Subject: Delivery robot for our hospital corridors

We run the internal post and sample service in eleven hospitals, and our porters walk most of their day with small loads. We want a self-driving indoor delivery robot with a lockable cargo bay. We would take 100 a year. We operate and repair them ourselves, so our technicians must be able to replace whatever wears or fails with hand tools.

It carries 10 kg in a bay of at least 25 litres. Closed, it may be 700 mm long, 480 mm wide and 700 mm high. Two people lift it into a van, so it may weigh 25 kg empty.

Loaded, it should keep 3 km/h on the level and drive for three hours on one charge. It must turn on the spot in dead-end corridors. It meets 1:12 ramps, bevelled door thresholds of 13 mm and lift gaps of 30 mm. Floors are often freshly mopped, with dust, hair and string about. If power fails on a ramp, it must stay where it is, even on a wet floor. It must never drive down an open staircase.

The locked lid must resist a pull of 100 N at its edge. With a flat battery, our staff still need to get the samples out with a simple tool. We require an emergency stop to ISO 13850. Our charging points give 29.2 V at 2 A through a three-pin GX16 plug.

We can pay about €6,500 each, with tooling spread over the first year's hundred. How and where you make it is up to you.

**Design reasoning**

**What the corridor asks**

I size at the limits: 25 kg empty plus 10 kg of cargo is 35 kg, or 343 N. A 1:12 ramp pulls back with 343/12 = 29 N. The harder cases are turning on the spot, where tyres scrub, and hitting a threshold at full speed.

**Eight driven wheels**

Two drive wheels with castors would be cheapest. But a 50 mm castor sinks 5 mm into a 30 mm gap, and a 13 mm threshold is half its radius. Larger castors take their swivel room out of the belly. A 120 mm wheel sinks only 1.9 mm.

Four such wheels, steered by skidding, would carry 86 N each. At a grip of 0.8 a tyre slides at 0.8 × 86 × 0.06 = 4.1 N m, and a turn can ask most of that from a 36 mm gear motor with a 3.5 N m peak. Eight wheels halve the sliding torque to 2.1 N m, so one small motor type serves everywhere. The price is eight motors and some tyre wear.

Eight wheels on a stiff frame would not all touch the floor. Each pair therefore sits on a rocker, with its wheels 150 mm apart. A 13 mm step tilts it by 5°, and a hardened pin in a slot ends the swing at 8°. Rubber buffers cushion the swing from about 3° on. The pivot is level with the axles: on the ramp, 7 N of traction per rocker moves only 7 × 60/150 = 3 N between its wheels.

**Drive torque, brakes and width**

The motor is a 24 V planetary unit, 51:1, with 160 rpm free and 1.5 N m rated. The ramp needs 29 × 0.06/8 = 0.2 N m a wheel, and I allow 0.4 with rolling drag. A turn can ask up to the sliding torque of 2.1 N m, which is above the rating, so long turning must be checked for heat.

Each rocker's corner motor has a spring-applied brake. The four braked tyres carry half the weight and hold 0.3 × 343/2 = 51 N on a mopped floor, against 29 N. This remains true if one diagonal pair of rockers carries everything.

A braked motor is 129.5 mm long. Two face each other across the body with 5.5 mm between their ends, which sets the track. The body comes out 400 mm wide.

**Keeping shocks off the gearbox**

The gearbox shaft takes 60 N sideways, too little for a threshold. A stainless stub axle in two sealed 6801 bearings carries the wheel instead. The bearings are 24 mm apart and the tyre's middle is 11 mm outside the outer one. I estimate 600 N at the threshold, still to be tested; that puts 600 × 35/24 = 875 N on the outer bearing, which is rated for 1,040 N static.

The rockers swing on two hollow 12 mm steel shafts. The same blow acts 58 mm outside the pivot block: 600 × 57.75/143 mm³ = 242 MPa at the section with the set screw's flat. The hardened shaft's soft core yields at about 340 MPa, so it bears one blow; fatigue at the flat's edges has still to be worked out.

A dished cover shuts each wheel's inner side and runs 1 mm clear of the bearing housing, against string.

**A frame that unscrews**

A welded frame would be stiff, but a bent one is scrap. Two slotted 6063 rails under a 2 mm base plate carry the pivot blocks, each located by a dowel. Thin sheet covers the middle of the belly.

The front is an 11 mm milled 6061 apron, ribbed behind and screwed to the rail ends and two knees. It meets low obstacles first, with 0.5 × 35 × 1² = 17.5 J at 1 m/s.

**A body without large moulds**

A moulded shell might need €60,000 of tooling, €600 a robot and nearly a tenth of the price. So the lower walls and the top ring's rails are extrusions, which also form screw flanges, light channels and the ledge for the cargo liner. They need a constant section; everything else is sawn or drilled.

Flat metal parts are laser-cut 5052 or 6061. Guards, bezels and the lock housing are printed in PA12, which needs no draft. The pale covers are ABS sheet bent hot. Moulds go where pieces are small and numerous: 800 each of rims, tyres and wheel covers and 600 lid supports a year. The rim's seat tapers so that it leaves its mould.

The liner is vacuum formed with 3° draft. It holds about 283 × 441 × 232 mm at mid-height, nearly 29 litres.

**Lid and lock**

Four torque hinges hold 4 × 0.8 = 3.2 N m. The lid, estimated at 1.9 kg, weighs 3.7 N m when level, so it should sink gently onto its foam gasket; hinge torque can vary by a fifth, so this is to be tried. Slotted stays stop it at 100°.

A servo with a 0.83 N m peak turns a claw through a steel striker; drawing the lid down should take about 0.2 N m. The claw's throat is round and it runs in its own journal, so a pull does not turn it, and the journal takes the load once its 0.2 mm of play is used up. Without power, the left front cover comes off with a pin key, and a finger opens the claw by its release pin.

**Stairs, stopping and power**

A floor sensor in each lower corner looks 378 mm beyond the outer axle. Stopping from 1 m/s takes 0.05 + 1/(2 × 2.4) = 0.26 m.

A red stop button stands in a yellow well at each end, and the two are wired in series. The two contacts of each button each drop one of two motor relays in series, and the brakes close. Driving resumes only after the start button is pressed.

The 29.2 V chargers suit a 25.6 V iron phosphate pack. Its 12 Ah fill in about six hours.

Motor cables loop inside the belly and rise through grommets in the base plate. The dome's camera cable slides through the hinge-side rail as the lid opens.

**Building and repairing it**

Base plate, rails and pivots come first, then end walls, apron, rockers, belly tray, electronics, side walls, cargo box, lid, covers and wheels. A wheel comes off after one screw under its cap. The belly tray drops to bare the motor plugs. A motor comes out with its rocker, which slides off its shaft after one screw. The liner and cargo floor lift out above battery, fuses and boards.

**Check against the brief**

- Size: met, 646 × 426 × 598 mm over handles, hinges, lid lip and dome, against 700 × 480 × 700. A bumper may stand 350 − 294 = 56 mm out from the guards at each end, and may add 480 − 426 = 54 mm to the width.
- Mass: 23.6 kg as drawn, without cables, plugs and the parts on the boards. I allow 0.7 kg for those, which makes perhaps 24.3 kg as built; to be weighed. That leaves 25 − 24.3 = 0.7 kg for a bumper. Each end has a lifting handle, screwed through its posts, for half the weight, or 24.3 × 9.81/2 = 119 N. It is of webbing, because a rigid one would meet people first.
- Bay: met, nearly 29 litres against 25. Payload of 10 kg: to be tested.
- Speed: met by calculation; 3.6 km/h free and, with 0.2 N m of drag a wheel, about 3.6 × (1 − 0.2/3.5) = 3.4 on the level, against 3.
- Three hours: to be tested. At an estimated mean of 85 W, a pack of 10 Ah would last 256 Wh/85 W = 3.0 h when new, and ageing would take that below three. The 12 Ah fitted give 307/85 = 3.6 h for 0.5 kg more, and the pack is replaced once it is down to 11 Ah, or 282/85 = 3.3 h.
- Ramp: climbing it and holding from standstill are met by calculation. If power failed at full speed downhill on a wet floor, it would slide 35 × 1²/(2 × (51 − 29)) = 0.8 m before it held. The controller must therefore keep it to 0.3 m/s downhill, which isn't in the model yet. That leaves a slide of 35 × 0.3²/(2 × 22) = 0.07 m; the buyer must say whether this counts as staying put. These sums need a wet grip of 0.3, which is to be measured.
- Threshold and gap: geometry met; shock to be tested.
- Turning on the spot: to be tested. On uneven floors one diagonal can carry nearly all the weight, and a grippy floor may then stall a turn. A control rule still to be written must then turn the robot the other way round, so that traction loads each rocker's inner wheel, which scrubs less than the corner one. Both ways are to be tried on the grippiest dry floor. Four loaded wheels can ask 4.1 N m each, so if both stall, stronger motors are needed.
- Stairs: met by calculation for straight travel on the level under power; turning beside a stair and a wet downhill ramp are to be tested. If power fails as the edge is seen, the brakes alone need 35 × 1²/(2 × 51) = 0.34 m on a wet floor, plus their closing time, of the 0.38 m there is. A lower speed near stairs has to be set.
- Lid pull and opening without power: to be tested.
- ISO 13850: to be assessed. A single stop button at the rear would be out of reach for anyone ahead of the robot, so the front panel has one too.
- Charger: met; eight cells take 8 × 3.65 = 29.2 V, and the three-pin GX16 socket is rated 7 A against 2 A.
- Hand-tool repair: met for wheels, motors, battery, boards and lid hinges. Rivets would guard the hinges against theft, but would have to be drilled out. M4 screws with a pin in the socket guard them too, and come out with a pin key. They sit in 3 mm tapped steel strips behind the rail's wall and the lid's tabs, which at 1.5 mm are too thin for a thread. Bearings and bushes are press fits, so they are swapped together with their axle or hub. Lock, lamps and sensors aren't shown to be replaceable: some are glued in, and a way to swap each must be found.
- String, hair, dust and mop water: to be tested; the belly is open below the motors, which need splash guards if water reaches them.
- Price: not costed; it must be, with tooling, against €6,500 before release. Extrusions, sheet, printing and the single motor type serve it.

The guards are rigid and there is no bumper switch. Contact is sensed only through motor current, so contact force needs testing before the robot meets patients. Stopping on touch is missed: a soft bumper that does so must go round both ends, and its depth and the speed near people have to be worked out. The model below doesn't have it yet, and that holds up its release.

design.py (build123d, millimetres) builds the pieces and their assembly, and ends with product, the parts list, where each made piece names the folder of its shop programs. Its other words: bodies: what moves as one, the first standing still; joins: how the copies of a body hold; joints: a tree, each at 0 in the pose drawn; holds_by: the pair that keeps a setting, or hand, or load; stops: copies that meet at the end of a range; loops: pins that close a linkage; rolls: how it runs on the floor; cables: drawn only; order: each copy with the way it comes from, and how far; show: about six seconds of the product at work; along: threaded on before the wire is fixed; bends: pressed aside as the other moves; carries: the load of its use; yearly: how many are made in a year; spec: the ratings, loads, sizes and flows of such a product; drives: what moves each axis; tools: tool points with their payload. Part 1 of 5:

FILE: design.py
"""Eight-wheeled indoor delivery robot. The front is -y, the left flank (with the lock) is +x.

Pieces of the body are drawn at their height above the floor. Walls, rails and what sits on them are drawn
in the frame of a face: X along it, Y the depth behind it. Corner pieces are drawn about the corner's centre.
"""

import math

from build123d import *


# ---- Body
HALF_W, HALF_L, CORNER_R = 200, 290, 45
FLAT_X, FLAT_Y = HALF_W - CORNER_R, HALF_L - CORNER_R  # half lengths of the flat faces
BASE_Z, BASE_T, BASE_HALF_W, BASE_HALF_L = 142, 2, 196, 288  # base plate, behind the walls' skirts
BASE_TOP = BASE_Z + BASE_T
DECK_TOP, DECK_T = 276, 1.5
WALL_TOP = DECK_TOP - DECK_T
RAIL_Z, RAIL_TOP = 492, 515

# ---- Holes and fits
CLEAR = {2.2: 2.6, 3: 3.4, 4: 4.5, 5: 5.5, 6: 6.6}  # clearance holes, ISO 273
PILOT = {2.2: 1.75, 2.9: 2.3, 3.5: 2.8}  # pilot holes for tapping screws
TAP_DRILL = {3: 2.5, 4: 3.3, 5: 4.2, 8: 6.8}
CLINCH_D, STANDOFF_D = 5.4, {2.5: 4.2, 3: 4.2, 4: 7.1, 6: 8.7}  # holes for self-clinching M4 nuts, and for standoffs; M3 ones clinch in 1 mm sheet
SLIP, FIT, SEAM = 0.02, 0.2, 0.25  # play of reamed holes, of printed pieces, and between panels
LEAD_CHAMFER, TAP_RUNOUT = 0.5, 2.5  # lead-ins; drilled depth under a thread

# ---- Wheels
WHEEL_R, WHEEL_W, WHEEL_PITCH = 60, 46, 150
TYRE_SHOULDER_R, TYRE_EDGE = 57, 4
GROOVES, GROOVE_W, GROOVE_DEPTH, GROOVE_SLANT = 28, 2.6, 1, 25  # tread, on each shoulder
RIM_LIP_R, RIM_DISH_R, HUB_RING_R, CAP_D = 46, 39.5, 16, 23
DISH = ((31, 39, 5), (18.5, 40, 2))  # floor of the dish: radius, height, blend
DISH_BACK = ((15.4, 41, 0.5), (17.2, 37.6, 2), (32, 36.6, 6))
RIM_SEAT_R, RIM_SEAT_TOP_R, RIM_SEAT_W, BOND = 53, 52.3, 42, 0.05  # tyre seat and its glue
RIM_WALL, RIM_BLEND, RIM_RIBS, RIB_FOOT = 2.4, 0.8, 6, 21
HUB_FOOT, HUB_FLOOR, HUB_TOP, HUB_R = 19.5, 35, 44, 9  # heights from the wheel's inner face
HUB_PLAY, HUB_NIP = 0.04, 1  # the axle is so much slack in the hub, and ends so far short of its floor
HUB_GRIP, HUB_LAND = 0.04, 6  # only a land on its flats is tight; the wheel screw catches 3 mm before it does
HUB_SEAT = 5  # the bore is round for so far, and centres the wheel; a cone then leads into its flats
WASHER_T, DISC_SPRING = 1, (12.5, 6.2, 0.7, 0.78)  # DIN 2093 A 12.5: outside, bore, thickness, height under 660 N
WHEEL_COVER_T, WHEEL_COVER_GROOVE, WHEEL_COVER_DISH = 1, (3, 2), 4  # shuts the wheel's inner side: wall, ring groove's width and depth, depth of the dish
WHEEL_COVER_BORE, WHEEL_COVER_SPIGOT = 37, 3

# ---- Gear motor, 36 mm planetary, 51:1
MOTOR_D, GEAR_L, CAN_L, ENCODER_D, ENCODER_L = 36, 39.5, 57, 32, 14
BRAKE_D, BRAKE_L, BRAKED = 28, 19, (0, 3, 5, 6)  # each rocker's corner wheel has a brake on its motor's rear shaft
MOTOR_PLUG_L = 4.5
MOTOR_BOSS_D, MOTOR_BOSS_H, MOTOR_PCD, MOTOR_TAP = 22, 2.5, 28, 7  # face: four M3 round a pilot
SHAFT_D, SHAFT_FLAT, SHAFT_CUT, SHAFT_L = 8, 7, 15, 20

# ---- Stub axle, its bearings and their housing; heights from the motor's face
AXLE_D, AXLE_FLATS, AXLE_TAP = 12, 9, 11
AXLE_BORE, AXLE_BORE_END = 7.9, 45  # the socket's drill runs on, and lightens it
AXLE_BORE_TIP = AXLE_BORE_END + AXLE_BORE / 2 / math.tan(math.radians(70))
COLLAR_D, COLLAR_Z, SET_SCREW_Z = 17, 3, 9.5
STEP_D, STEP_L = 14.5, 0.5  # touches the inner ring only
BEARING_D, BEARING_W, BEARING_RING_D, BEARING_GRIP = 21, 5, 14.9, 0.006  # 6801-2RS on a k5 seat
SLEEVE_L, SPACER_L, SPACER_D, SPACER_BORE, RING_EDGE = 19, 5, 15, AXLE_D + 0.2, 0.3
INNER_BEARING_Z = 13.5
OUTER_BEARING_Z = INNER_BEARING_Z + BEARING_W + SLEEVE_L
HOUSING_D, HOUSING_BORE, HOUSING_KEY_D, BEARING_FLOAT, CAP_T = 35, 18.4, 4.5, 0.1, 1.5
HOUSING_FLATS, HOUSING_FLATS_TOP = 27, 30  # four flats lighten it, and end short of the wheel cover
HOUSING_TOP, BEARING_SEAT_D = OUTER_BEARING_Z + BEARING_W + BEARING_FLOAT, BEARING_D + SLIP / 2  # the seat is H7
HUB_Z = OUTER_BEARING_Z + BEARING_W + SPACER_L
FLATS_Z, WHEEL_Z = HUB_Z + HUB_SEAT - 0.5, HUB_Z - HUB_FOOT
AXLE_END, SOCKET_END = WHEEL_Z + HUB_FLOOR - HUB_NIP, SHAFT_L + 2
SEAT_TOP, LAND_TOP = HUB_Z - SPACER_L / 2, HUB_Z + HUB_SEAT + HUB_LAND  # where the bearings' seat and the tight land end

# ---- Rockers
PIVOT_Z, ROCK = WHEEL_R, 8  # level with the axles, so that traction shifts little load from wheel to wheel
ROCKER_WEB, PILOT_D, SPIGOT_D = 6, MOTOR_BOSS_D + 0.05, MOTOR_BOSS_D
HUB_SPAN, HUB_FLANGE_T, HUB_BARREL_D = (-5, 20), 3, 20  # the pivot hub, from the motors' face
BUSH_D, BUSH_L, BUSH_FLANGE_D, BUSH_FLANGE_T, END_PLAY = 15, 12, 18, 1.5, 0.25
BUFFER_D, BUFFER_H, BUFFER_ARM, BUFFER_X, BUFFER_SQUEEZE = 20, 20, 35, 139, 3  # squeezed so far at the end of the swing
HORN_X, HORN_R = 42, 6  # two horns reach up to the buffers
HORN_H = (BASE_Z - BUFFER_H + BUFFER_SQUEEZE - PIVOT_Z - HORN_R - HORN_X * math.sin(math.radians(ROCK))) / math.cos(math.radians(ROCK))
SWING_PIN_D, SWING_PIN_L, SWING_PIN_GRIP, SWING_ARM = 6, 30, 0.02, 40  # a hardened pin, pressed into the pivot block so far above the pivot, ends the swing
SWING_SLOT_W, SWING_LUG = 7, (26, 49, 8)  # its slot, and the rocker's lug round that: width, height, corners

# ---- Chassis
PROFILE, CORE_D = 20, 4.2  # slotted profile 20 x 20, slot 6
SLOT_W, SLOT_LIP, SLOT_INNER, SLOT_DEPTH = 6.2, 1.6, 11, 6.1
CHASSIS_X, CHASSIS_Z, PROFILE_TAP = 116.5, BASE_Z - PROFILE / 2, 14
CHASSIS_SCREWS_Y, CHEEK_SCREWS_Y = (-235, -50, 50, 235), (-220, 0, 220)
BLOCK_T, BLOCK_L, BLOCK_FOOT, BLOCK_STEM, BLOCK_EYE, BLOCK_HOLE = 18, 54, 7, 14, 26, 20
BLOCK_DROP = BASE_Z - PROFILE - PIVOT_Z
DOWEL_D, DOWEL_L, DOWEL_HOLE = 4, 30, 4.1  # one pin a pivot locates block, rail and base plate
DOWEL_GRIP = 0.02  # a hole that holds a 4 m6 pin is reamed so much under size
DOWEL_DEPTH = DOWEL_L - PROFILE - BASE_T
ROCKER_X = CHASSIS_X + BLOCK_T / 2 + END_PLAY + BUSH_FLANGE_T - HUB_SPAN[0]
CROSS_SHAFT_HALF = ROCKER_X + HUB_SPAN[1] + BUSH_FLANGE_T + END_PLAY
SHAFT_FLAT_W, SHAFT_FLAT_DEPTH = 12, 1  # for the cross shafts' set screws
CROSS_SHAFT_BORE, CROSS_SHAFT_TAP, PIVOT_WASHER_T = 6, 13, 1.5  # hollow shafting, tapped M8

# ---- Cheeks, and the belly tray and tail plate between them
TRAY_Z, TRAY_T, CHEEK_END = 45, 1, 287
CHEEK_X = CHASSIS_X + PROFILE / 2  # inner face
TAIL_Y, TAIL_SLOPE_Z = 268, (108, 128)
NOSE_TOP, SPINE_HALF, TRAY_HALF_L, TRAY_END_TOP = 139, 18, 172, 55
MOTOR_WINDOW_W, MOTOR_WINDOW_TOP, PIVOT_NOTCH_W, SWING_HOLE_D = 44, 92, 26, 8
TRAY_LIP, TRAY_LIP_SCREW_Z, TRAY_SCREW_OFF, TRAY_TAP = (100, 66), 58, 8.5, 6.5  # lips: length and top; screws into the pivot blocks
BLOCK_LOW = TRAY_Z + TRAY_T - PIVOT_Z
TAIL_LIP, TAIL_LIP_Z, TAIL_SCREW_Y = 18, (49, 118), 257.5  # the tail plate's lips: width, heights, screw

# ---- A drop sensor in each lower corner looks out through its guard's slot, ahead of the tyres and outside them
CLIFF_SPLAY, CLIFF_DIP, CLIFF_R = 20, 25, 32  # its beam's angles from the way of travel and from the level; its eye from the corner's centre
CLIFF_CASE, CLIFF_SCREW_X, CLIFF_EYE_D = (24, 11, 7), 8.5, 5
CLIFF_WINDOW_D, CLIFF_PORT_D = 7, 9  # the beam's way through mount and guard, and through the corner
MOUNT_W, MOUNT_HEEL, MOUNT_SCREW_R, MOUNT_PEGS_R, MOUNT_PEG_D = 11, 18, 22, (30, 37), 3

# ---- Apron and front sensor
APRON_HALF, APRON_Z, APRON_RIM, APRON_PROUD = 97, 44, 8, 1.5
APRON_FLARE, APRON_FLARE_Z, APRON_BROW, APRON_BLEND = 117, (54, 73), 2, 6
APRON_T, WING_T, WING_HALF = 11, 4, CHEEK_X - 0.5  # behind the guards, its wings lie on the rails' ends and on two knees
APRON_POCKET, APRON_POCKETS_Z = (168, 25, 7.5), (64.5, 97.5)  # in its back, between three ribs: width, height, depth
APRON_RELIEF = (10, 3, 4.5)  # for the heads of the end wall's screws: width, height, depth
KNEE_T, KNEE_TOE, KNEE_HEEL, KNEE_L = 10, 13, 46, 60  # thickness; reach behind the apron at its foot, under its flange, and in all
KNEE_SCREWS_Z, KNEE_HOLE, KNEE_TAP = (63, 114), 54, 9.5
KNEE_WINDOW = ((7, 70, 2), (16, 70, 2), (34, 107, 3), (7, 107, 3))
NOSE_Y = HALF_L + APRON_PROUD - APRON_T
CHASSIS_L, CHASSIS_Y = NOSE_Y + TAIL_Y - TRAY_T, (TAIL_Y - TRAY_T - NOSE_Y) / 2  # the rails run from the apron's back to the tail plate
WINDOW_W, WINDOW_H, WINDOW_Z = 68, 22, 127
EYE_PITCH, EYE_D = 40, 12
SONAR_CASE, SONAR_SCREW_X, SONAR_EYE_L, BEZEL_T = (64, 20, 8), 7, 11, 9.5

# ---- Lower walls and corners
SKIRT_Z, END_SKIRT_Z, GROOVE_H, GROOVE_D = 132, BASE_Z + SEAM, 3, 1.8
SIDE_GROOVES_Z, END_GROOVES_Z = (142, 265.5), (152, 265.5)
LIGHT_Z, LIGHT_H, LIGHT_BLOCK_Z, LIGHT_BLOCK_PROUD = 239.5, 13.5, (230, 251), 0.8
SKIN, WEB, FLANGE_T = 1.5, 1.5, 5  # walls of the section
CHANNEL_DEPTH, CHANNEL_LIP, TAPE_W, LEAD_IN, LEAD_HOLE_D = 8, 1, 10, 15, 5  # light channel and its lead holes
FOOT_HOLE, FOOT_DEPTH = 10, 14.5  # lower flange
HEAD_HOLE, HEAD_DEPTH, HEAD_T, BEAD_W, HEAD_CLEAR_D = 22.5, 27, 2, 9, 11  # upper flange
SIDE_FOOT_Y, END_FOOT_X, GUARD_SCREW_X = (-210, 0, 210), (-101, 101), 138  # screws from the base plate
SIDE_HEAD_Y, END_HEAD_X = (-224, -186, 0, 186, 224), (-138, -100, 100, 138)  # screws from the deck, on both sides of each post
PORT_R, PORT_D, PORT_CORE, PORT_TAP, CORNER_FLANGE = 35, 7.5, 3.3, 16, 10  # screw port of the corner
PORT_XY = PORT_R * math.cos(math.radians(45))

# ---- Guards and side fittings
GUARD_T, GUARD_R, GUARD_Z, GUARD_SIDE_Z = 3.5, 8, (141, 168), {"front": 131, "rear": 135}
GUARD_END_X, GUARD_END_Y = 123, 207
GUARD_SLOT_Z, GUARD_SLOT_H, GUARD_SLOT_X, GUARD_SLOT_Y, GUARD_SLOT_DEPTH = 155.5, 9, 150, 231, 2
GUARD_SEAM = 0.8  # runs on along the side, where the wheel arch starts
GUARD_SKIRT_T, GUARD_LIP_T = 3, 3
ARCH = ((128, 45), (130, 87), (141, 106), (161, 120), (190, 129), (204, 131))  # edge of the wheel arch: x, z
FITTING_W, FITTING_Z, FITTING_T, FITTING_R = 116, (131, 169), 6.5, 11
FITTING_SLOT_W, FITTING_SLOTS_Z, RANGER_D = 66, (157, 139), 10
FITTING_SCREW_Y, RANGER_L = 45, 14

# ---- Cargo box: posts, end panels and dark walls
END_POST_X, POST_SLIT, POST_L, POST_MID = 119, 3.5, RAIL_Z - DECK_TOP, (RAIL_Z + DECK_TOP) / 2
SIDE_POST_Y, SIDE_POST_DEPTH = 205, 12
PANEL_T, PANEL_BACK, PANEL_SCREW_X, PANEL_SCREW_Z = 1.5, 2, 89, 92.5
PLATE_W, PLATE_H, PLATE_T, NAME_PLATE_Z = 55, 16, 1, 370
BRACKET_T, BRACKET_SCREW_Z, BRACKET_EDGE = 2, 60, 10
HANDLE_Z, HANDLE_W, HANDLE_T = 312, 20, 3  # a webbing handle joins the end posts at each end
HANDLE_FOOT, HANDLE_GRIP = (128.5, 110), (60, 30)  # outer and inner end of its foot; half length of its grip, and room behind it. Its eyelets are 238 apart as fitted, and 254 when it is laid flat
STOP_AT, SWITCH_AT, SOCKET_AT, SPEAKER_AT = (0, 440), (-55, 335), (55, 335), (0, 370)  # on the rear panel; the front one has a stop button too
START_AT, RELEASE_AT = (-55, 380), (55, 380)  # push buttons: start after a stop, and free the brakes
WELL_D, WELL_DEPTH, WELL_T, WELL_SCREW_X = (64, 44), 24, 2, 39  # the stop button stands in a well, behind the guards' reach
BUTTON_HOLE_D, SWITCH_HOLE_D, GRILLE_D = 16.2, 23, 3
DARK_T, DARK_DEPTH, DARK_END_X = 1, 1, END_POST_X + PROFILE / 2 + SEAM
DARK_SCREWS_Z, DARK_WINDOW = (335, 435), (-190, 18, 304, 463)  # screws and service window
LOCK_WINDOW = (-20, 40, 370, 450)  # on the left it runs on to the claw's release pin
DARK_REAR_WINDOW, DARK_CORNER_WINDOW = (152, 190, 360, 454), (145, 314, 454)  # lighten it behind the covers; round a corner: end, heights

# ---- Covers; places on the flank are y, z
COVER_T, COVER_PROUD, COVER_END_X, COVER_Z = 2, 6, 130, (293, 474)
COVER_TAB, COVER_RAMP, COVER_R = 4, 8, 14
COVER_GAP, COVER_SPACER = COVER_PROUD - COVER_T + DARK_DEPTH, (8, 4.3)  # each screw clamps the cover on a spacer round its standoff: outside, bore
FRONT_COVER_END, FRONT_TAB_Y = 47, (-216, 9)
FRONT_COVER_SCREWS = ((-238, 305), (-238, 463), (30, 307), (30, 459))
REAR_COVER_END, REAR_TAB_Y, REAR_COVER_CUT = 113, (135, 205), (214, 350)
REAR_COVER_SCREWS = ((135, 356), (135, 459), (238, 305), (238, 463))
VENT_X, VENT_ANGLE, VENT_H, VENTS_Z = 145, 17, 5, (305, 463)
SURROUND = ((92, 472, 8), (92, 341, 12), (188, 289.5, 2), (222, 289.5, 2), (222, 304, 2), (146, 350, 10), (146, 472, 2))  # with corner radii
SURROUND_T, SURROUND_NOTCH = COVER_GAP, (102, 436, 14, 6)
SURROUND_WINDOW = (118, 140, 367, 448)  # behind the cover

# ---- Top rails, deck and liner
RAIL_MID, RAIL_GROOVE_H, RAIL_EDGE = (RAIL_Z + RAIL_TOP) / 2, 3.5, 0.8
RAIL_DEPTH, RAIL_FLOOR, LEDGE_DEPTH, LEDGE_TOP, ACCESS_D = 22, 2.5, 34, 509.5, 10.5
SPIGOT_L, SPIGOT_SCREW_Z, CORNER_WALL = 24, 499.5, 2.5
FLOOR, FLOOR_LAP, FLOOR_SCREW_IN = (300, 480), 5, 9  # lies over the deck's opening
FLOOR_NOTCH = (20, 12)  # at each end it passes a stop button: width, depth
FINGER_D, FINGER_PITCH, FINGER_ROWS = 55, (85, 77), (3, 6)  # holes that lighten it
FLOOR_TOP = DECK_TOP + DECK_T
LINER_HALF, LINER_T, LINER_DRAFT, LINER_GAP = (149, 228), 1.2, 3, 1.5
LINER_R, LINER_FLOOR_R, LINER_RIM_R, LINER_NOTCH = 45, 16, 6, (-92, 245)  # the notches pass the stays

# ---- Lock
LOCK_Y, LOCK_L = 66, 60
BUTTON_Z, BUTTON_PROUD, BUTTON_BOSS_D = 482.5, 8, 20
LOCK_PLATE_W, LOCK_PLATE_Z, LOCK_PLATE_T = 28, 469.5, 3
CLAW_Y, CLAW_DEPTH, CLAW_Z, CLAW_TURN = 48.5, 18, 467, 60  # its axis and its swing
CLAW_T, CLAW_R, CLAW_DRAW, CLAW_ANGLES = 5, (16.6, 25), 7.5, (55, 14, -4, -37)  # angles: heel, throat, ramp, tip
RELEASE_ARM, RELEASE_W, RELEASE_PIN_L = (36, 135), 10, 24  # radius and angle of the pin that opens it by hand
JOURNAL_D, JOURNAL_L, JOURNAL_KEY_D = 20, 16, 6.5  # runs in the housing, and keeps a pull on the lid off the servo
SERVO_L, SERVO_W, SERVO_AX, SERVO_UP, SERVO_DOWN = 40.4, 20, 10.1, 10, 26.7  # standard servo
SERVO_EARS, SERVO_EAR_T, SERVO_HOLES, SERVO_PLATE_T = 54.5, 2.5, (49.5, 10), 7
SPLINE_D, SPLINE_Z, HORN_Z, HORN_PCD = 5.9, (11.6, 15.4), (13.5, 17.5), 14  # 25-tooth spline and disc horn
CLAW_FACE = HORN_Z[1] + JOURNAL_L + CLAW_T
SERVO_Y = CLAW_Y + CLAW_T / 2 - CLAW_FACE
STRIKER_T, STRIKER_W, STRIKER_BAR, STRIKER_WINDOW = 2, 14, (12.5, 16.5), (7, 10)
STRIKER_FOOT, STRIKER_SCREW, STRIKER_HOLE_D = (16, 44), (10.5, 16), 6  # its wide holes let it be set
REED_AT, REED_D, REED_L = (20, 16), 6, 16

# ---- Lid and dome
TOP_HALF_W, TOP_Y, TOP_Z = 190, (-240, 285), (526, 537)
TOP_R, TOP_T, TOP_EDGE_R = 40, 1, 2.5
LID_Z, LID_T, LID_INSET, LID_BEND_R = 516.5, 1.5, 3.5, 4
LID_TOP = LID_Z + LID_T
LIFT_LIP = (50, 15, 8)  # over the lock: width, reach past the rail, corners
GASKET_HALF, GASKET_W, GASKET_R, GASKET_T = (165, 244), 8, 20, 8  # free thickness; the liner squeezes it by 27%
GASKET_FOAM = "open-cell polyurethane, 3 kPa at 25 percent, 5 at most"
DOME_Y, DOME_R, DOME_H = -39, 68, 44
RING_R, RING_H = (74, 69), 16.5
DOME_Z = TOP_Z[1] + RING_H
PORT_H, FRONT_LENS_D, SIDE_LENS_D = 17.5, 21, 15.5
DOME_WALL, DOME_SCREW_R = 2.2, 57
CAMERA_DEPTH, CAMERA_HOLES, HUB_HOLES = 11, 27, 30
SUPPORT_D, SUPPORT_H, SUPPORT_WALL = (50, 72), TOP_Z[1] - TOP_T - LID_TOP, 1.8
SUPPORTS = ((148, -198), (-148, -198), (148, 218), (-148, 218), (0, DOME_Y - 136), (0, DOME_Y + 136))

# ---- Two pairs of torque hinges on the right flank
HINGE_Y, HINGE_PAIR, LID_OPEN = 145, 44, 100
HINGE_L, HINGE_T, HINGE_PITCH = 40, 5, 25
HINGE_BARREL, HINGE_PIN, HINGE_SPLIT = 11, 5, 24.8
HINGE_X, HINGE_Z = -HALF_W - HINGE_BARREL / 2, RAIL_MID + HINGE_PITCH / 2
TAB_W, HINGE_STRIP = 100, (12, 82, 3)  # tapped strips behind each pair of hinges take their screws: height, length, thickness
TAB_RELIEF = 2  # a round-ended slot beside each tab is so wide, and reaches so far past the bend

# ---- A slotted stay at each end stops the open lid
STAY_T, STAY_W, STAY_PIN_D, STAY_PLAY, STAY_SHOULDER_D = 3, 14, 7, 0.5, 12
STAY_X, STAY_PIVOT_Z, STAY_PIN_Z = -END_POST_X, 498.5, POST_MID + PANEL_SCREW_Z
LUG_T, LUG_W, LUG_FOOT, LUG_STUDS, LUG_DEPTH = 2, 44, 14, (30, 9), 37  # studs: pitch, and distance from the inner face
LUG_H, STAY_PIN_L = LID_Z - STAY_PIVOT_Z, LUG_DEPTH + STAY_T + 2 * STAY_PLAY - PROFILE - BRACKET_T
STAY_ARM = Vector(STAY_X - HINGE_X, STAY_PIVOT_Z - HINGE_Z).rotate(Axis.Z, LID_OPEN)
STAY_REACH = math.dist((HINGE_X + STAY_ARM.X, HINGE_Z + STAY_ARM.Y), (STAY_X, STAY_PIN_Z))  # from pivot to pin when the lid is open

# ---- Battery
BATTERY, BATTERY_VOLTS, BATTERY_WINDOW = (181, 167, 77), 25.6, (164, 150)
TERMINALS, TERMINAL_H = ((-80, 66), (-50, 66)), 4
PAD_T, PAD_FREE = 7, 10  # squeezed, and free
CLAMP_T, CLAMP_W, CLAMP_ARM_W, CLAMP_PLAY = 1.5, 45, 30, 1.5
CLAMP_TAB, CLAMP_FOOT, CLAMP_SCREW = 22, 24, (15, 100)

# ---- Boards and electric units
MOTOR_AMPS = 3.4  # the drivers' limit
STANDOFF_H, BOARD_T, BOARD_R, BOARD_SCREW_D = 8, 1.6, 2, 3.2
BOARD_Z = BASE_Z + STANDOFF_H
DRIVER, DRIVER_HOLES, DRIVER_X = (70, 56), [(a * 31, b * 24) for a in (1, -1) for b in (1, -1)], 70
BOARD, BOARD_HOLES, BOARD_Y = (180, 70), [(a * 85, b * 30) for a in (1, 0, -1) for b in (1, -1)], 225
DRIVER_PLUGS = {"motor a": (-13, 21), "motor b": (13, 21), "supply": (-19, -21), "bus": (0, -22), "cliff": (17, -22)}
POWER_PLUGS = {"battery": (-78, -11.5), "charger": (-72.5, 28), "switch": (-18, 28), "converter": (12, 28), "stop": (27, 28), "start": (40, 28), "release": (51, 28),
               "brake 1": (73, 28), "brake 2": (62, 28), "brake 3": (-80, 9), "brake 4": (-70, 9), "link": (83, 0), "resistor": (72.5, -18.5),
               "driver 1": (48, -11.5), "driver 2": (57, -11.5), "driver 3": (39, -11.5), "driver 4": (30, -11.5)}
CONTROL_PLUGS = {"bus 1": (62, 28), "bus 2": (22, 28), "bus 3": (-62, 28), "bus 4": (-22, 28),
                 "supply": (-83, 17), "link": (-83, -6), "right": (-71, -28), "left": (83, 15), "computer": (83, 0), "speaker": (83, -15),
                 "light": (-56, -28), "servo": (-40, -28), "button": (-24, -28), "reed": (-13, -28), "front sonar": (20, -28), "rear sonar": (45, -28)}
XT60_PITCH, XH_PITCH, VH_PITCH = 7.2, 2.5, 3.96
MAIN_FUSE_AT, FUSE_PEG_D = (-60, -6), 2.4
COMPUTER_AT, COMPUTER, COMPUTER_HOLES = (150, -62), (56, 85), (49, 58)
CONVERTER_AT, CONVERTER, CONVERTER_HOLES = (-156, 78), (50, 46, 20), 58
INERTIAL_AT, INERTIAL = (150, 50), (24, 24, 8)
RESISTOR_AT, RESISTOR, RESISTOR_PITCH = (164, 150), (14.5, 49, 15), (21.4, 39.7)  # the brake resistor, with the base plate as its heat sink
RESISTOR_FOOT, RESISTOR_TAGS = (7, 9, 2.5), 70
BASE_GROMMETS = ((0, -WHEEL_PITCH), (0, WHEEL_PITCH))
DECK_GROMMETS = ((161, 100), (-161, 190), (-20, 251), (20, 251))
GROMMETS = {"base": (25, 19, 31), "deck": (16, 12, 21), "lid": (10, 7, 14), "top": (12, 8, 16)}  # hole, bore, flange
GROMMET_D = {name: sizes[0] for name, sizes in GROMMETS.items()}
TRUNK_D, TRUNK_DEPTH, TRUNK_Y, GUIDE_D = 4, 12.5, 68, 15  # the dome's cable slides through the hinge rail
CLIP_T, CLIP_W, CLIP_SCREW, POST_CLIP_Z, LID_CLIP_X = 1.2, 10, 10, 340, -100  # nylon P-clips hold it before and after

LOW = (Align.CENTER, Align.CENTER, Align.MIN)
HIGH = (Align.CENTER, Align.CENTER, Align.MAX)
BOTH = (1, -1)


# ---------------------------------------------------------------- Sketch helpers

def outline(*points):
    """A polygon; a third number rounds that corner."""
    with BuildSketch() as shape:
        Polygon(*[p[:2] for p in points], align=None)
        for p in points:
            if len(p) > 2:
                fillet(shape.vertices().sort_by_distance((p[0], p[1], 0))[0], p[2])
    return shape.sketch


def span(x0, x1, y0, y1, *radius):
    """A rectangle between two pairs of limits; a fifth number rounds its corners."""
    return outline(*[(*p, *radius) for p in ((x0, y0), (x1, y0), (x1, y1), (x0, y1))])


def block(x0, x1, y0, y1, z0, z1):
    """A box between three pairs of limits."""
    return Solid.make_box(abs(x1 - x0), abs(y1 - y0), abs(z1 - z0), Plane((min(x0, x1), min(y0, y1), min(z0, z1))))


def holes(d, spots):
    """Circles of one size."""
    with BuildSketch() as shape:
        with Locations(*spots):
            Circle(d / 2)
    return shape.sketch


def mirrored(half):
    """The points of an outline that is symmetric about x = 0, from its right half."""
    return [*half, *[(-p[0], *p[1:]) for p in reversed(half)]]


def polar(radius, angle):
    return radius * math.cos(math.radians(angle)), radius * math.sin(math.radians(angle))


def grid(pitch, centre=(0, 0)):
    return [(centre[0] + a * pitch[0] / 2, centre[1] + b * pitch[1] / 2) for a in BOTH for b in BOTH]


def band(outer, inner):
    """A strip round the body in plan, between two distances outside its faces."""
    with BuildSketch() as shape:
        for proud, mode in ((outer, Mode.ADD), (inner, Mode.SUBTRACT)):
            RectangleRounded(2 * (HALF_W + proud), 2 * (HALF_L + proud), CORNER_R + proud, mode=mode)
    return shape.sketch


def quadrant(outer, inner):
    """A quarter of a ring."""
    with BuildSketch() as shape:
        Circle(outer)
        if inner:
            Circle(inner, mode=Mode.SUBTRACT)
        add(span(0, outer + 1, 0, outer + 1), mode=Mode.INTERSECT)
    return shape.sketch


def channel(left, right, floor, top, t):
    """The section of a sheet with both edges bent up, inside radius t; outside sizes."""
    with BuildSketch() as shape:
        add(outline((left, top), (left, floor, 2 * t), (right, floor, 2 * t), (right, top)))
        add(outline((left + t, top), (left + t, floor + t, t), (right - t, floor + t, t), (right - t, top)), mode=Mode.SUBTRACT)
    return shape.sketch


def turned(*points):
    """A solid of revolution about Z from its half section (radius, height)."""
    with BuildPart() as part:
        with BuildSketch(Plane.XZ):
            add(outline(*points))
        revolve(axis=Axis.Z)
    return part.part


def other_hand(part):
    return mirror(part, Plane.YZ)


def xy(place):
    return place.position.X, place.position.Y


# ---------------------------------------------------------------- Frames and hole patterns

FRONT, REAR = Pos(0, -HALF_L), Pos(0, HALF_L) * Rot(0, 0, 180)
LEFT, RIGHT = Pos(HALF_W, 0) * Rot(0, 0, 90), Pos(-HALF_W, 0) * Rot(0, 0, -90)
ENDS, FLANKS = (FRONT, REAR), (LEFT, RIGHT)
CORNERS = [Pos(a * FLAT_X, b * FLAT_Y) * Rot(0, 0, 90 * k) for k, (a, b) in enumerate(((1, 1), (-1, 1), (-1, -1), (1, -1)))]
OUT, IN, DOWN = Rot(90, 0, 0), Rot(-90, 0, 0), Rot(180, 0, 0)  # Z out of a face, into it, toward the floor
LOCK = LEFT * Pos(LOCK_Y, 0)
SERVO = Location(Plane((HALF_W - CLAW_DEPTH, SERVO_Y, CLAW_Z), (0, 0, 1), (0, 1, 0)))


def sideways(side, x, y, z):
    """A frame on one flank: Z outward, Y up."""
    return Location(Plane((side * x, y, z), (0, side, 0), (side, 0, 0)))


PIVOTS = [(side, y) for side in BOTH for y in (-WHEEL_PITCH, WHEEL_PITCH)]
ROCKERS = [sideways(side, ROCKER_X, y, PIVOT_Z) for side, y in PIVOTS]
ROCKER_AXLES = [(k * WHEEL_PITCH / 2, 0) for k in (-1, 1)]
AXLES = [rocker * Pos(*spot) for rocker in ROCKERS for spot in ROCKER_AXLES]
WHEELS = [axle * Rot(0, 0, -90) for axle in AXLES]  # the set screws look down
BLOCKS = [sideways(side, CHASSIS_X - BLOCK_T / 2, y, PIVOT_Z) for side, y in PIVOTS]
MOTOR_HOLES = grid((MOTOR_PCD * math.cos(math.radians(45)),) * 2)
WHEEL_ROWS = [y + spot[0] for y in (-WHEEL_PITCH, WHEEL_PITCH) for spot in ROCKER_AXLES]
DRIVERS = [Pos(side * DRIVER_X, y, BOARD_Z) * Rot(0, 0, side * 90) for side, y in PIVOTS]
POWER, CONTROL = Pos(0, BOARD_Y, BOARD_Z), Pos(0, -BOARD_Y, BOARD_Z)
CLIFFS = [Pos(side * FLAT_X, math.copysign(FLAT_Y, y)) * Rot(0, 0, math.copysign(90 - side * CLIFF_SPLAY, y)) for side, y in PIVOTS]  # X under the beam


def beam_height(radius):
    """A drop sensor's beam so far from its corner's centre; it passes the middle of the guard's slot."""
    return GUARD_SLOT_Z + (CORNER_R + FIT + GUARD_T - GUARD_SLOT_DEPTH / 2 - radius) * math.tan(math.radians(CLIFF_DIP))


CLIFF_EYE = Pos(CLIFF_R, 0, beam_height(CLIFF_R)) * Rot(0, 90 + CLIFF_DIP, 0)  # Z along the beam
CLIFF_HOLES = [(k * CLIFF_SCREW_X, 0) for k in BOTH]
CLIFF_PORTS, CLIFF_PORT_Z = (CLIFF_SPLAY, 90 - CLIFF_SPLAY), beam_height(CORNER_R - SKIN / 2) - BASE_TOP  # one corner piece serves both hands
MOUNT_HOLES = [xy(cliff * Pos(MOUNT_SCREW_R, 0)) for cliff in CLIFFS]
PEG_HOLES = [xy(cliff * Pos(r, 0)) for cliff in CLIFFS for r in MOUNT_PEGS_R]
CHASSIS_HOLES = [(side * CHASSIS_X, y) for side in BOTH for y in CHASSIS_SCREWS_Y]
DOWEL_HOLES = [(side * CHASSIS_X, y) for side, y in PIVOTS]
RAIL_DOWELS = [CHASSIS_Y + k * WHEEL_PITCH for k in BOTH]  # along a chassis rail, from its middle
TRAY_HOLES = [xy(block * Pos(TRAY_SCREW_OFF, 0, BLOCK_T / 2)) for block in BLOCKS]
WELL_HOLES = [(k * WELL_SCREW_X, 0) for k in BOTH]
HANDLE_HOLES = [(k * END_POST_X, 0) for k in BOTH]
BUFFER_HOLES = [(side * BUFFER_X, y + k * BUFFER_ARM) for side, y in PIVOTS for k in (-1, 1)]
FOOT_HOLES = [xy(face * Pos(along, FOOT_HOLE)) for faces, row in ((ENDS, END_FOOT_X), (FLANKS, SIDE_FOOT_Y)) for face in faces for along in row]
PORT_HOLES = [xy(corner * Pos(PORT_XY, PORT_XY)) for corner in CORNERS]
GUARD_HOLES = [*PORT_HOLES, *grid((2 * GUARD_SCREW_X, 2 * (HALF_L - FOOT_HOLE)))]
BOARD_POSTS = [xy(board * Pos(*spot)) for boards, spots in ((DRIVERS, DRIVER_HOLES), ((POWER, CONTROL), BOARD_HOLES)) for board in boards for spot in spots]
COMPUTER_POSTS = grid(COMPUTER_HOLES, COMPUTER_AT)
CLAMP_HOLES = grid((2 * CLAMP_SCREW[0], 2 * CLAMP_SCREW[1]))
BASE_NUTS = [*CLAMP_HOLES, *[(CONVERTER_AT[0], CONVERTER_AT[1] + k * CONVERTER_HOLES / 2) for k in BOTH]]
RESISTOR_FEET = [(k * RESISTOR_PITCH[0] / 2, k * RESISTOR_PITCH[1] / 2) for k in BOTH]
RESISTOR_HOLES = [(RESISTOR_AT[0] + x, RESISTOR_AT[1] + y) for x, y in RESISTOR_FEET]
HEAD_HOLES = [xy(face * Pos(along, HEAD_HOLE)) for faces, row in ((ENDS, END_HEAD_X), (FLANKS, SIDE_HEAD_Y)) for face in faces for along in row]
POSTS = [*grid((2 * END_POST_X, 2 * HALF_L - PROFILE)), *grid((2 * (HALF_W - SIDE_POST_DEPTH), 2 * SIDE_POST_Y))]
FLOOR_HOLES = grid([side - 2 * FLOOR_SCREW_IN for side in FLOOR])
RAIL_END_HOLES = [(k * CHASSIS_X, CHASSIS_Z) for k in BOTH]
APRON_HOLES = [*RAIL_END_HOLES, *[(k * CHASSIS_X, z) for k in BOTH for z in KNEE_SCREWS_Z]]
SONAR_HOLES = ((EYE_D + 1, [(k * EYE_PITCH / 2, WINDOW_Z) for k in BOTH]), (CLEAR[3], [(k * SONAR_SCREW_X, WINDOW_Z) for k in BOTH]))
PANEL_HOLES = grid((2 * PANEL_SCREW_X, 2 * PANEL_SCREW_Z), (0, POST_MID))
COVER_SCREWS = (*FRONT_COVER_SCREWS, *REAR_COVER_SCREWS)
DARK_HOLES = [(k * SIDE_POST_Y, z) for k in BOTH for z in DARK_SCREWS_Z]
PAIR_HOLES = [(k * HINGE_PAIR + j * HINGE_PITCH) / 2 for k in BOTH for j in BOTH]
HINGE_HOLES = [k * HINGE_Y + y for k in BOTH for y in PAIR_HOLES]
SERVO_EAR_HOLES = grid(SERVO_HOLES, (SERVO_AX - SERVO_L / 2, 0))
STRIKER_HOLES = [(HALF_W - CLAW_DEPTH - STRIKER_SCREW[0], CLAW_Y + k * STRIKER_SCREW[1]) for k in BOTH]
HORN_HOLES = [(0, k * HORN_PCD / 2) for k in BOTH]
LUG_HOLES = grid((LUG_STUDS[0], 2 * (HALF_L - LUG_DEPTH + LUG_STUDS[1])), (STAY_X, 0))
TRUNK_AT, LID_CLIP_HOLE = (TRUNK_DEPTH - HALF_W, TRUNK_Y), (LID_CLIP_X, TRUNK_Y + CLIP_SCREW)
DOME_HOLES = grid((2 * DOME_SCREW_R * math.cos(math.radians(45)),) * 2)
GRILLE = [(SPEAKER_AT[0] + r * math.cos(k * math.tau / n), SPEAKER_AT[1] + r * math.sin(k * math.tau / n)) for r, n in ((0, 1), (7, 6), (14, 12)) for k in range(n)]

# The cameras look out square to the dome; the first looks ahead.
PORT_OUT = DOME_R * math.sqrt(1 - (PORT_H / DOME_H) ** 2)
PORT_TILT = math.degrees(math.atan2(PORT_H / DOME_H**2, PORT_OUT / DOME_R**2))
PORTS = [Rot(0, 0, 90 * k) * Pos(0, -PORT_OUT, PORT_H) * Rot(90 - PORT_TILT, 0, 0) * Pos(0, 0, -CAMERA_DEPTH) for k in range(4)]


# ---------------------------------------------------------------- Wheels and rockers

def tyre_blank():
    """The tyre before its tread is cut."""
    with BuildPart() as tyre:
        with BuildSketch(Plane.XZ) as section:
            with BuildLine():
                ThreePointArc((TYRE_SHOULDER_R, 0), (WHEEL_R, WHEEL_W / 2), (TYRE_SHOULDER_R, WHEEL_W))
                Polyline((TYRE_SHOULDER_R, WHEEL_W), (RIM_LIP_R + BOND, WHEEL_W), (RIM_LIP_R + BOND, RIM_SEAT_W + RIM_BLEND), (RIM_LIP_R + RIM_BLEND, RIM_SEAT_W + BOND),
                         (RIM_SEAT_TOP_R + BOND, RIM_SEAT_W + BOND), (RIM_SEAT_R + BOND, 0), (TYRE_SHOULDER_R, 0))
            make_face()
            fillet(section.vertices().group_by(Axis.X)[-1], TYRE_EDGE)
        revolve(axis=Axis.Z)
    return tyre.part


def make_tyre():
    middle, length = WHEEL_W / 4 + 2, WHEEL_W / 2 + 1
    crown = (WHEEL_R - TYRE_SHOULDER_R) / (WHEEL_W / 2) ** 2
    lean = math.degrees(math.atan(2 * crown * middle))
    with BuildPart() as tyre:
        add(tyre_blank())
        for k in BOTH:  # slanted grooves on both shoulders, staggered
            with PolarLocations(WHEEL_R - crown * middle**2 - GROOVE_DEPTH, GROOVES, start_angle=k * 90 / GROOVES):
                with Locations(Pos(0, 0, WHEEL_W / 2 + k * middle) * Rot(0, -k * lean, 0) * Rot(k * GROOVE_SLANT, 0, 0)):
                    Box(5, GROOVE_W, length, align=(Align.MIN, Align.CENTER, Align.CENTER), mode=Mode.SUBTRACT)
    return tyre.part


def rim_room():
    """All that lies behind the middle of the rim's wall."""
    half = RIM_WALL / 2
    dish = [(r, z - half) for r, z, _ in DISH]
    return turned((0, 0), (RIM_SEAT_R - half, 0), (RIM_SEAT_TOP_R - half, RIM_SEAT_W - half), (RIM_LIP_R - half, RIM_SEAT_W - half),
                  (RIM_LIP_R - half - 0.1, WHEEL_W - half), (RIM_DISH_R + 0.5, WHEEL_W - half), *dish, (HUB_RING_R - 0.5, HUB_TOP - half), (CAP_D / 2 + half, HUB_TOP - half),
                  (CAP_D / 2 + half - 0.1, HUB_FLOOR - half), (HUB_R - half, HUB_FLOOR - half), (HUB_R - half, HUB_FLOOR), (0, HUB_FLOOR))


def hub_bore(spare=0):
    """Two flats drive it; it is broached parallel and slips onto the axle by hand, and the screw draws it over the land."""
    with BuildSketch() as shape:
        Circle(AXLE_D / 2 + spare)
        Rectangle(AXLE_FLATS + 2 * spare, 2 * AXLE_D, mode=Mode.INTERSECT)
    return shape.sketch


def hub_seat():
    """The half section of the round seat, from its lead-in to the flats: radius, height."""
    seat, flat, end = AXLE_D / 2, AXLE_FLATS / 2 - LEAD_CHAMFER, HUB_FOOT + HUB_SEAT
    return [(seat + LEAD_CHAMFER, HUB_FOOT), (seat, HUB_FOOT + LEAD_CHAMFER), (seat, end), (flat, end + seat - flat)]


def make_rim():
    w, cap, r = RIM_WALL, CAP_D / 2, RIM_BLEND
    outside = ((RIM_SEAT_R, 0), (RIM_SEAT_TOP_R, RIM_SEAT_W), (RIM_LIP_R, RIM_SEAT_W, r), (RIM_LIP_R - 0.1, WHEEL_W, r), (RIM_DISH_R, WHEEL_W, r), *DISH,
               (HUB_RING_R, HUB_TOP, r), (cap + 0.1, HUB_TOP), (cap - 0.1, HUB_FLOOR, r), (0, HUB_FLOOR))
    inside = ((0, HUB_FOOT), (HUB_R - 0.3, HUB_FOOT), (HUB_R, HUB_FLOOR - w, r), (cap + w - 0.2, HUB_FLOOR - w, r), (cap + w, DISH_BACK[0][1], r), *DISH_BACK,
              (RIM_DISH_R + 1, WHEEL_W - w, r), (RIM_LIP_R - w - 0.1, WHEEL_W - w, r), (RIM_LIP_R - w, RIM_SEAT_W - w, r),
              (RIM_SEAT_TOP_R - w, RIM_SEAT_W - w, r), (RIM_SEAT_R - w, 0))
    with BuildPart() as rib:
        with BuildSketch(Plane.YZ.offset(HUB_R - 1)):
            add(outline(*mirrored([(0.25 * w, RIB_FOOT), (0.38 * w, WHEEL_W)])))
        extrude(amount=RIM_SEAT_R)
    with BuildPart() as ribs:
        with PolarLocations(0, RIM_RIBS):
            add(rib.part)
        add(rim_room(), mode=Mode.INTERSECT)
    with BuildPart() as rim:
        add(turned(*outside, *inside))
        add(ribs.part)
        with BuildSketch(Plane.XY.offset(HUB_FOOT)):
            add(hub_bore())
        extrude(amount=HUB_FLOOR - HUB_FOOT, mode=Mode.SUBTRACT)
        add(turned((0, HUB_FOOT), *hub_seat(), (0, hub_seat()[-1][1])), mode=Mode.SUBTRACT)
    return rim.part


def wheel_cover_face(behind=0):
    """The cover's half section from its flange to its bore, on the face that shows or so far behind it: radius, height."""
    (width, depth), face, slope = WHEEL_COVER_GROOVE, behind - WHEEL_COVER_T, behind / 4
    outer, inner, floor = RIM_LIP_R + behind, RIM_LIP_R - width - behind, face + WHEEL_COVER_DISH
    mouth, root = RING_EDGE + WHEEL_COVER_T - behind, RING_EDGE + behind
    return [(outer + FIT, face, mouth), (outer, face + depth, root), (inner, face + depth, root), (inner - FIT, face, mouth),
            (RIM_DISH_R + slope, face, 3 - behind), (DISH[0][0] + slope, floor, 5 + behind), (WHEEL_COVER_BORE / 2, floor)]


def make_wheel_cover():
    """Its spigot is glued into the rim; its bore runs 1 mm clear of the bearing housing."""
    t, spigot = WHEEL_COVER_T, RIM_SEAT_R - RIM_WALL - BOND
    with BuildPart() as cover:
        add(turned((RIM_SEAT_R, 0), (RIM_SEAT_R - BOND, -t), *wheel_cover_face(), *reversed(wheel_cover_face(t)),
                   (spigot - t, 0, RING_EDGE), (spigot - t + BOND, WHEEL_COVER_SPIGOT), (spigot - BOND, WHEEL_COVER_SPIGOT, LEAD_CHAMFER), (spigot, 0)))
    return cover.part


def end_thread():
    """M5 in the end of a shaft, with its drilled hole."""
    return turned((0, 0), (2.5, 0), (2.5, -AXLE_TAP), (2.1, -AXLE_TAP), (2.1, -AXLE_TAP - TAP_RUNOUT), (0, -AXLE_TAP - TAP_RUNOUT - 0.76))


def make_stub_axle():
    r, end, bore, step, c = (AXLE_D + BEARING_GRIP) / 2, (AXLE_D - HUB_PLAY) / 2, (SHAFT_D + SLIP) / 2, INNER_BEARING_Z - STEP_L, LEAD_CHAMFER
    with BuildPart() as axle:
        add(turned((bore + c, COLLAR_Z), (COLLAR_D / 2 - c, COLLAR_Z), (COLLAR_D / 2, COLLAR_Z + c), (COLLAR_D / 2, step), (STEP_D / 2, step), (STEP_D / 2, INNER_BEARING_Z),
                   (r, INNER_BEARING_Z), (r, SEAT_TOP - c), (end, SEAT_TOP), (end, AXLE_END - c), (end - c, AXLE_END), (0, AXLE_END),
                   (0, AXLE_BORE_TIP), (AXLE_BORE / 2, AXLE_BORE_END), (AXLE_BORE / 2, SOCKET_END), (bore, SOCKET_END), (bore, COLLAR_Z + c)))
        with Locations((0, 0, AXLE_END)):
            add(end_thread(), mode=Mode.SUBTRACT)
        for k in BOTH:  # flats that drive the rim: the tight land, and the slack end
            for across, start in ((AXLE_FLATS + HUB_GRIP, FLATS_Z), (AXLE_FLATS - HUB_PLAY, LAND_TOP)):
                add(block(k * across / 2, k * AXLE_D, -AXLE_D, AXLE_D, start, AXLE_END), mode=Mode.SUBTRACT)
        with Locations(Pos(0, 0, SET_SCREW_Z) * Rot(0, 90, 0)):
            Cylinder(2, COLLAR_D, align=LOW, mode=Mode.SUBTRACT)  # M4 set screw
    return axle.part


def ring(outer, bore, length):
    with BuildPart() as part:
        Cylinder(outer / 2, length, align=LOW)
        chamfer(part.edges().filter_by(GeomType.CIRCLE), RING_EDGE)
        Hole(bore / 2)
    return part.part


def make_inner_sleeve():
    return ring(SPACER_D, SPACER_BORE, SLEEVE_L)


def make_spacer():
    return ring(SPACER_D, SPACER_BORE, SPACER_L)

def make_bearing_housing():
    """The axle slides in with its bearings on it, as far as the shoulder; a key reaches its set screw through the wall."""
    r, seat, spigot, c = HOUSING_D / 2, BEARING_SEAT_D / 2, SPIGOT_D / 2, LEAD_CHAMFER
    with BuildPart() as housing:
        add(turned((HOUSING_BORE / 2, COLLAR_Z), (spigot - c, COLLAR_Z), (spigot, COLLAR_Z + c), (spigot, ROCKER_WEB), (r - RING_EDGE, ROCKER_WEB), (r, ROCKER_WEB + RING_EDGE),
                   (r, HOUSING_TOP - RING_EDGE), (r - RING_EDGE, HOUSING_TOP), (seat + c, HOUSING_TOP), (seat, HOUSING_TOP - c), (seat, INNER_BEARING_Z),
                   (HOUSING_BORE / 2, INNER_BEARING_Z)))
        with PolarLocations(HOUSING_FLATS / 2, 4):
            Box(r, HOUSING_D, HOUSING_FLATS_TOP, align=(Align.MIN, Align.CENTER, Align.MIN), mode=Mode.SUBTRACT)
        with Locations(*MOTOR_HOLES):
            Hole(CLEAR[3] / 2)
        with Locations(Pos(0, 0, SET_SCREW_Z) * Rot(0, 90, 0)):
            Cylinder(HOUSING_KEY_D / 2, HOUSING_D, align=LOW, mode=Mode.SUBTRACT)
    return housing.part


def make_bearing_cap():
    with BuildPart() as cap:
        with BuildSketch():
            Circle(HOUSING_D / 2)
            Circle(HOUSING_BORE / 2, mode=Mode.SUBTRACT)
            add(holes(CLEAR[3], MOTOR_HOLES), mode=Mode.SUBTRACT)
        extrude(amount=CAP_T)
    return cap.part


def rocker_outline():
    """The slot's ends meet the swing pin at the ends of the swing, 2 mm before a tyre would meet the body."""
    sweep = ROCK - math.degrees((SWING_SLOT_W - SWING_PIN_D) / 2 / SWING_ARM)
    with BuildLine() as way:
        CenterArc((0, 0), SWING_ARM, 90 - sweep, 2 * sweep)
    with BuildSketch() as shape:
        SlotCenterToCenter(WHEEL_PITCH, MOTOR_D)
        add(span(-SWING_LUG[0] / 2, SWING_LUG[0] / 2, 0, *SWING_LUG[1:]))
        for k in BOTH:
            SlotCenterPoint((k * HORN_X, HORN_H / 2), (k * HORN_X, HORN_H), 2 * HORN_R)
        fillet([v for v in shape.vertices() if abs(v.Y - MOTOR_D / 2) < 0.01 and abs(v.X) < HORN_X + 2 * HORN_R], HORN_R)
        SlotArc(way.edge(), SWING_SLOT_W, mode=Mode.SUBTRACT)
    return shape.sketch


def make_rocker():
    """A flat link; its three reamed bores centre the motors, the bearing housings and the pivot hub."""
    with BuildPart() as rocker:
        extrude(rocker_outline(), amount=ROCKER_WEB)
        with Locations((0, 0), *ROCKER_AXLES):
            Hole(PILOT_D / 2)
        with Locations(*ROCKER_AXLES):
            with Locations(*MOTOR_HOLES):
                Hole(CLEAR[3] / 2)
        with Locations(*MOTOR_HOLES):
            Hole(1.5)  # M3
    return rocker.part


def make_pivot_hub():
    (low, top), flange, bore, c = HUB_SPAN, ROCKER_WEB + HUB_FLANGE_T, BUSH_D / 2, LEAD_CHAMFER
    with BuildPart() as hub:
        add(turned((bore + c, low), (SPIGOT_D / 2 - c, low), (SPIGOT_D / 2, low + c), (SPIGOT_D / 2, ROCKER_WEB), (HOUSING_D / 2, ROCKER_WEB), (HOUSING_D / 2, flange),
                   (HUB_BARREL_D / 2, flange), (HUB_BARREL_D / 2, top - c), (HUB_BARREL_D / 2 - c, top), (bore + c, top), (bore, top - c), (bore, low + c)))  # H7 for the bushes
        with Locations(*MOTOR_HOLES):
            Hole(CLEAR[3] / 2)
    return hub.part


def block_outline():
    eye, stem, under = BLOCK_EYE / 2, BLOCK_STEM / 2, BLOCK_DROP - BLOCK_FOOT
    return outline(*mirrored([(eye, BLOCK_LOW, 1.5), (eye, stem, 6), (stem, eye + 2, 6), (stem, under, 3.2), (BLOCK_L / 2, under), (BLOCK_L / 2, BLOCK_DROP)]))


def make_pivot_block():
    with BuildPart() as part:
        with BuildSketch():
            add(block_outline())
        extrude(amount=BLOCK_T)
        with Locations((0, 0, BLOCK_T)):
            CounterSinkHole((AXLE_D + SLIP) / 2, AXLE_D / 2 + LEAD_CHAMFER, counter_sink_angle=90)
        with Locations(DOWN):
            CounterSinkHole((AXLE_D + SLIP) / 2, AXLE_D / 2 + LEAD_CHAMFER, counter_sink_angle=90)
        with Locations(Pos(0, 0, BLOCK_T / 2) * OUT):
            Cylinder(2.5, BLOCK_EYE, align=LOW, mode=Mode.SUBTRACT)  # M5 set screw
            with Locations((BLOCK_HOLE, 0), (-BLOCK_HOLE, 0)):
                Hole(CLEAR[5] / 2)
        with Locations(Pos(TRAY_SCREW_OFF, BLOCK_LOW, BLOCK_T / 2) * IN):
            Cylinder(2, TRAY_TAP, align=LOW, mode=Mode.SUBTRACT)  # M4 for the belly tray
            Cylinder(1.65, TRAY_TAP + 1, align=LOW, mode=Mode.SUBTRACT)
        with Locations(Pos(0, BLOCK_DROP, BLOCK_T / 2) * OUT):
            Cylinder((DOWEL_D - DOWEL_GRIP) / 2, DOWEL_DEPTH + 2, align=LOW, mode=Mode.SUBTRACT)  # reamed
        with Locations((0, SWING_ARM, BLOCK_T)):
            CounterSinkHole((SWING_PIN_D - SWING_PIN_GRIP) / 2, SWING_PIN_D / 2 + RING_EDGE, counter_sink_angle=90)  # reamed
    return part.part


def make_cross_shaft():
    with BuildPart() as shaft:
        Cylinder(AXLE_D / 2, 2 * CROSS_SHAFT_HALF)
        chamfer(shaft.edges().filter_by(GeomType.CIRCLE), LEAD_CHAMFER)
        Hole(CROSS_SHAFT_BORE / 2)
        with Locations(Pos(0, 0, CROSS_SHAFT_HALF), DOWN * Pos(0, 0, CROSS_SHAFT_HALF)):
            Cylinder(4, CROSS_SHAFT_TAP, align=HIGH, mode=Mode.SUBTRACT)  # M8
            Cylinder(TAP_DRILL[8] / 2, CROSS_SHAFT_TAP + TAP_RUNOUT, align=HIGH, mode=Mode.SUBTRACT)
        for k in BOTH:  # flats for the set screws
            with Locations((0, SHAFT_FLAT_DEPTH - AXLE_D, k * CHASSIS_X)):
                Box(AXLE_D, AXLE_D, SHAFT_FLAT_W, mode=Mode.SUBTRACT)
    return shaft.part


# ---------------------------------------------------------------- Chassis

def slotted_section(closed=False):
    """The posts' section has its face toward -Y closed but for a slit."""
    h = PROFILE / 2
    with BuildSketch() as shape:
        RectangleRounded(PROFILE, PROFILE, 1.5)
        Circle(CORE_D / 2, mode=Mode.SUBTRACT)
        with PolarLocations(0, 4):
            add(outline(*mirrored([(h - SLOT_DEPTH - 1.05, h - SLOT_DEPTH), (SLOT_INNER / 2, SLOT_INNER / 2 + 1.05), (SLOT_INNER / 2, h - SLOT_LIP),
                                   (SLOT_W / 2, h - SLOT_LIP), (SLOT_W / 2, h + 1)])), mode=Mode.SUBTRACT)
        if closed:
            add(span(-SLOT_W / 2, SLOT_W / 2, -h, SLOT_LIP - h))
            add(span(-POST_SLIT / 2, POST_SLIT / 2, -h, SLOT_LIP - h), mode=Mode.SUBTRACT)
    return shape.sketch


def slotted_profile(length, closed=False, dowels=()):
    with BuildPart() as bar:
        extrude(slotted_section(closed), amount=length / 2, both=True)
        with Locations(Pos(0, 0, length / 2), DOWN * Pos(0, 0, length / 2)):
            Cylinder(2.5, PROFILE_TAP, align=HIGH, mode=Mode.SUBTRACT)  # M5
        for z in dowels:
            with Locations(Pos(0, 0, z) * OUT):
                Hole(DOWEL_HOLE / 2)
    return bar.part


def make_chassis_rail():
    return slotted_profile(CHASSIS_L, dowels=RAIL_DOWELS)


def make_post():
    """All are drilled alike; in the end posts the hole takes a lifting handle's screw."""
    with BuildPart() as post:
        add(slotted_profile(POST_L, closed=True))
        with Locations(Pos(0, 0, HANDLE_Z - POST_MID) * OUT):
            Hole(CLEAR[4] / 2)
    return post.part


def make_base_plate():
    with BuildPart() as plate:
        with BuildSketch():
            RectangleRounded(2 * BASE_HALF_W, 2 * BASE_HALF_L, BASE_HALF_W - FLAT_X)
            RectangleRounded(*BATTERY_WINDOW, 20, mode=Mode.SUBTRACT)
            for d, spots in ((CLEAR[4], (*CHASSIS_HOLES, *FOOT_HOLES, *GUARD_HOLES)), (CLEAR[6], BUFFER_HOLES), (STANDOFF_D[3], (*BOARD_POSTS, *COMPUTER_POSTS, *RESISTOR_HOLES)),
                             (CLINCH_D, BASE_NUTS), (DOWEL_HOLE + 0.1, DOWEL_HOLES), (GROMMET_D["base"], BASE_GROMMETS), (CLEAR[3], MOUNT_HOLES), (MOUNT_PEG_D + FIT, PEG_HOLES)):
                add(holes(d, spots), mode=Mode.SUBTRACT)
        extrude(amount=BASE_T)
    return plate.part


TRAY_HALF_W, TRAY_KNEE = CHEEK_X - 2 * TRAY_T, TRAY_Z + 3 * TRAY_T


def make_cheek():
    """Drawn lying flat: X runs along the flank, Y is the height above the floor."""
    top = NOSE_TOP
    with BuildPart() as cheek:
        with BuildSketch():
            add(outline((-CHEEK_END, TRAY_Z, 2), (TAIL_Y, TRAY_Z, 2), (TAIL_Y, TAIL_SLOPE_Z[0], 10), (CHEEK_END, TAIL_SLOPE_Z[1], 10), (CHEEK_END, top, 2), (-CHEEK_END, top, 2)))
            add(holes(CLEAR[4], [(0, TRAY_LIP_SCREW_Z), (TAIL_SCREW_Y, TRAY_LIP_SCREW_Z), *[(y, CHASSIS_Z) for y in CHEEK_SCREWS_Y]]), mode=Mode.SUBTRACT)
            add(holes(SWING_HOLE_D, [(k * WHEEL_PITCH, PIVOT_Z + SWING_ARM) for k in BOTH]), mode=Mode.SUBTRACT)
            with Locations(*[(y, TRAY_Z) for y in WHEEL_ROWS]):
                RectangleRounded(MOTOR_WINDOW_W, 2 * (MOTOR_WINDOW_TOP - TRAY_Z), 15, mode=Mode.SUBTRACT)
            with Locations(*[(k * WHEEL_PITCH, TRAY_Z) for k in BOTH]):
                SlotCenterToCenter(2 * (PIVOT_Z - TRAY_Z), PIVOT_NOTCH_W, rotation=90, mode=Mode.SUBTRACT)
        extrude(amount=TRAY_T)
    return cheek.part


def lip_outline():
    """A side lip of the tray above its bend: y, z."""
    with BuildSketch() as shape:
        add(outline(*mirrored([(TRAY_LIP[0] / 2, TRAY_KNEE), (TRAY_LIP[0] / 2, TRAY_LIP[1], 5)])))
        add(holes(CLINCH_D, [(0, TRAY_LIP_SCREW_Z)]), mode=Mode.SUBTRACT)
    return shape.sketch


def floor_openings():
    """Room for the inner motors to swing, and screw holes."""
    with BuildSketch() as shape:
        with Locations(*[(side * (SPINE_HALF + CHEEK_X), y) for side in BOTH for y in WHEEL_ROWS[1:3]]):
            RectangleRounded(2 * CHEEK_X, MOTOR_WINDOW_W, 4)
        add(holes(CLEAR[4], TRAY_HOLES))
    return shape.sketch
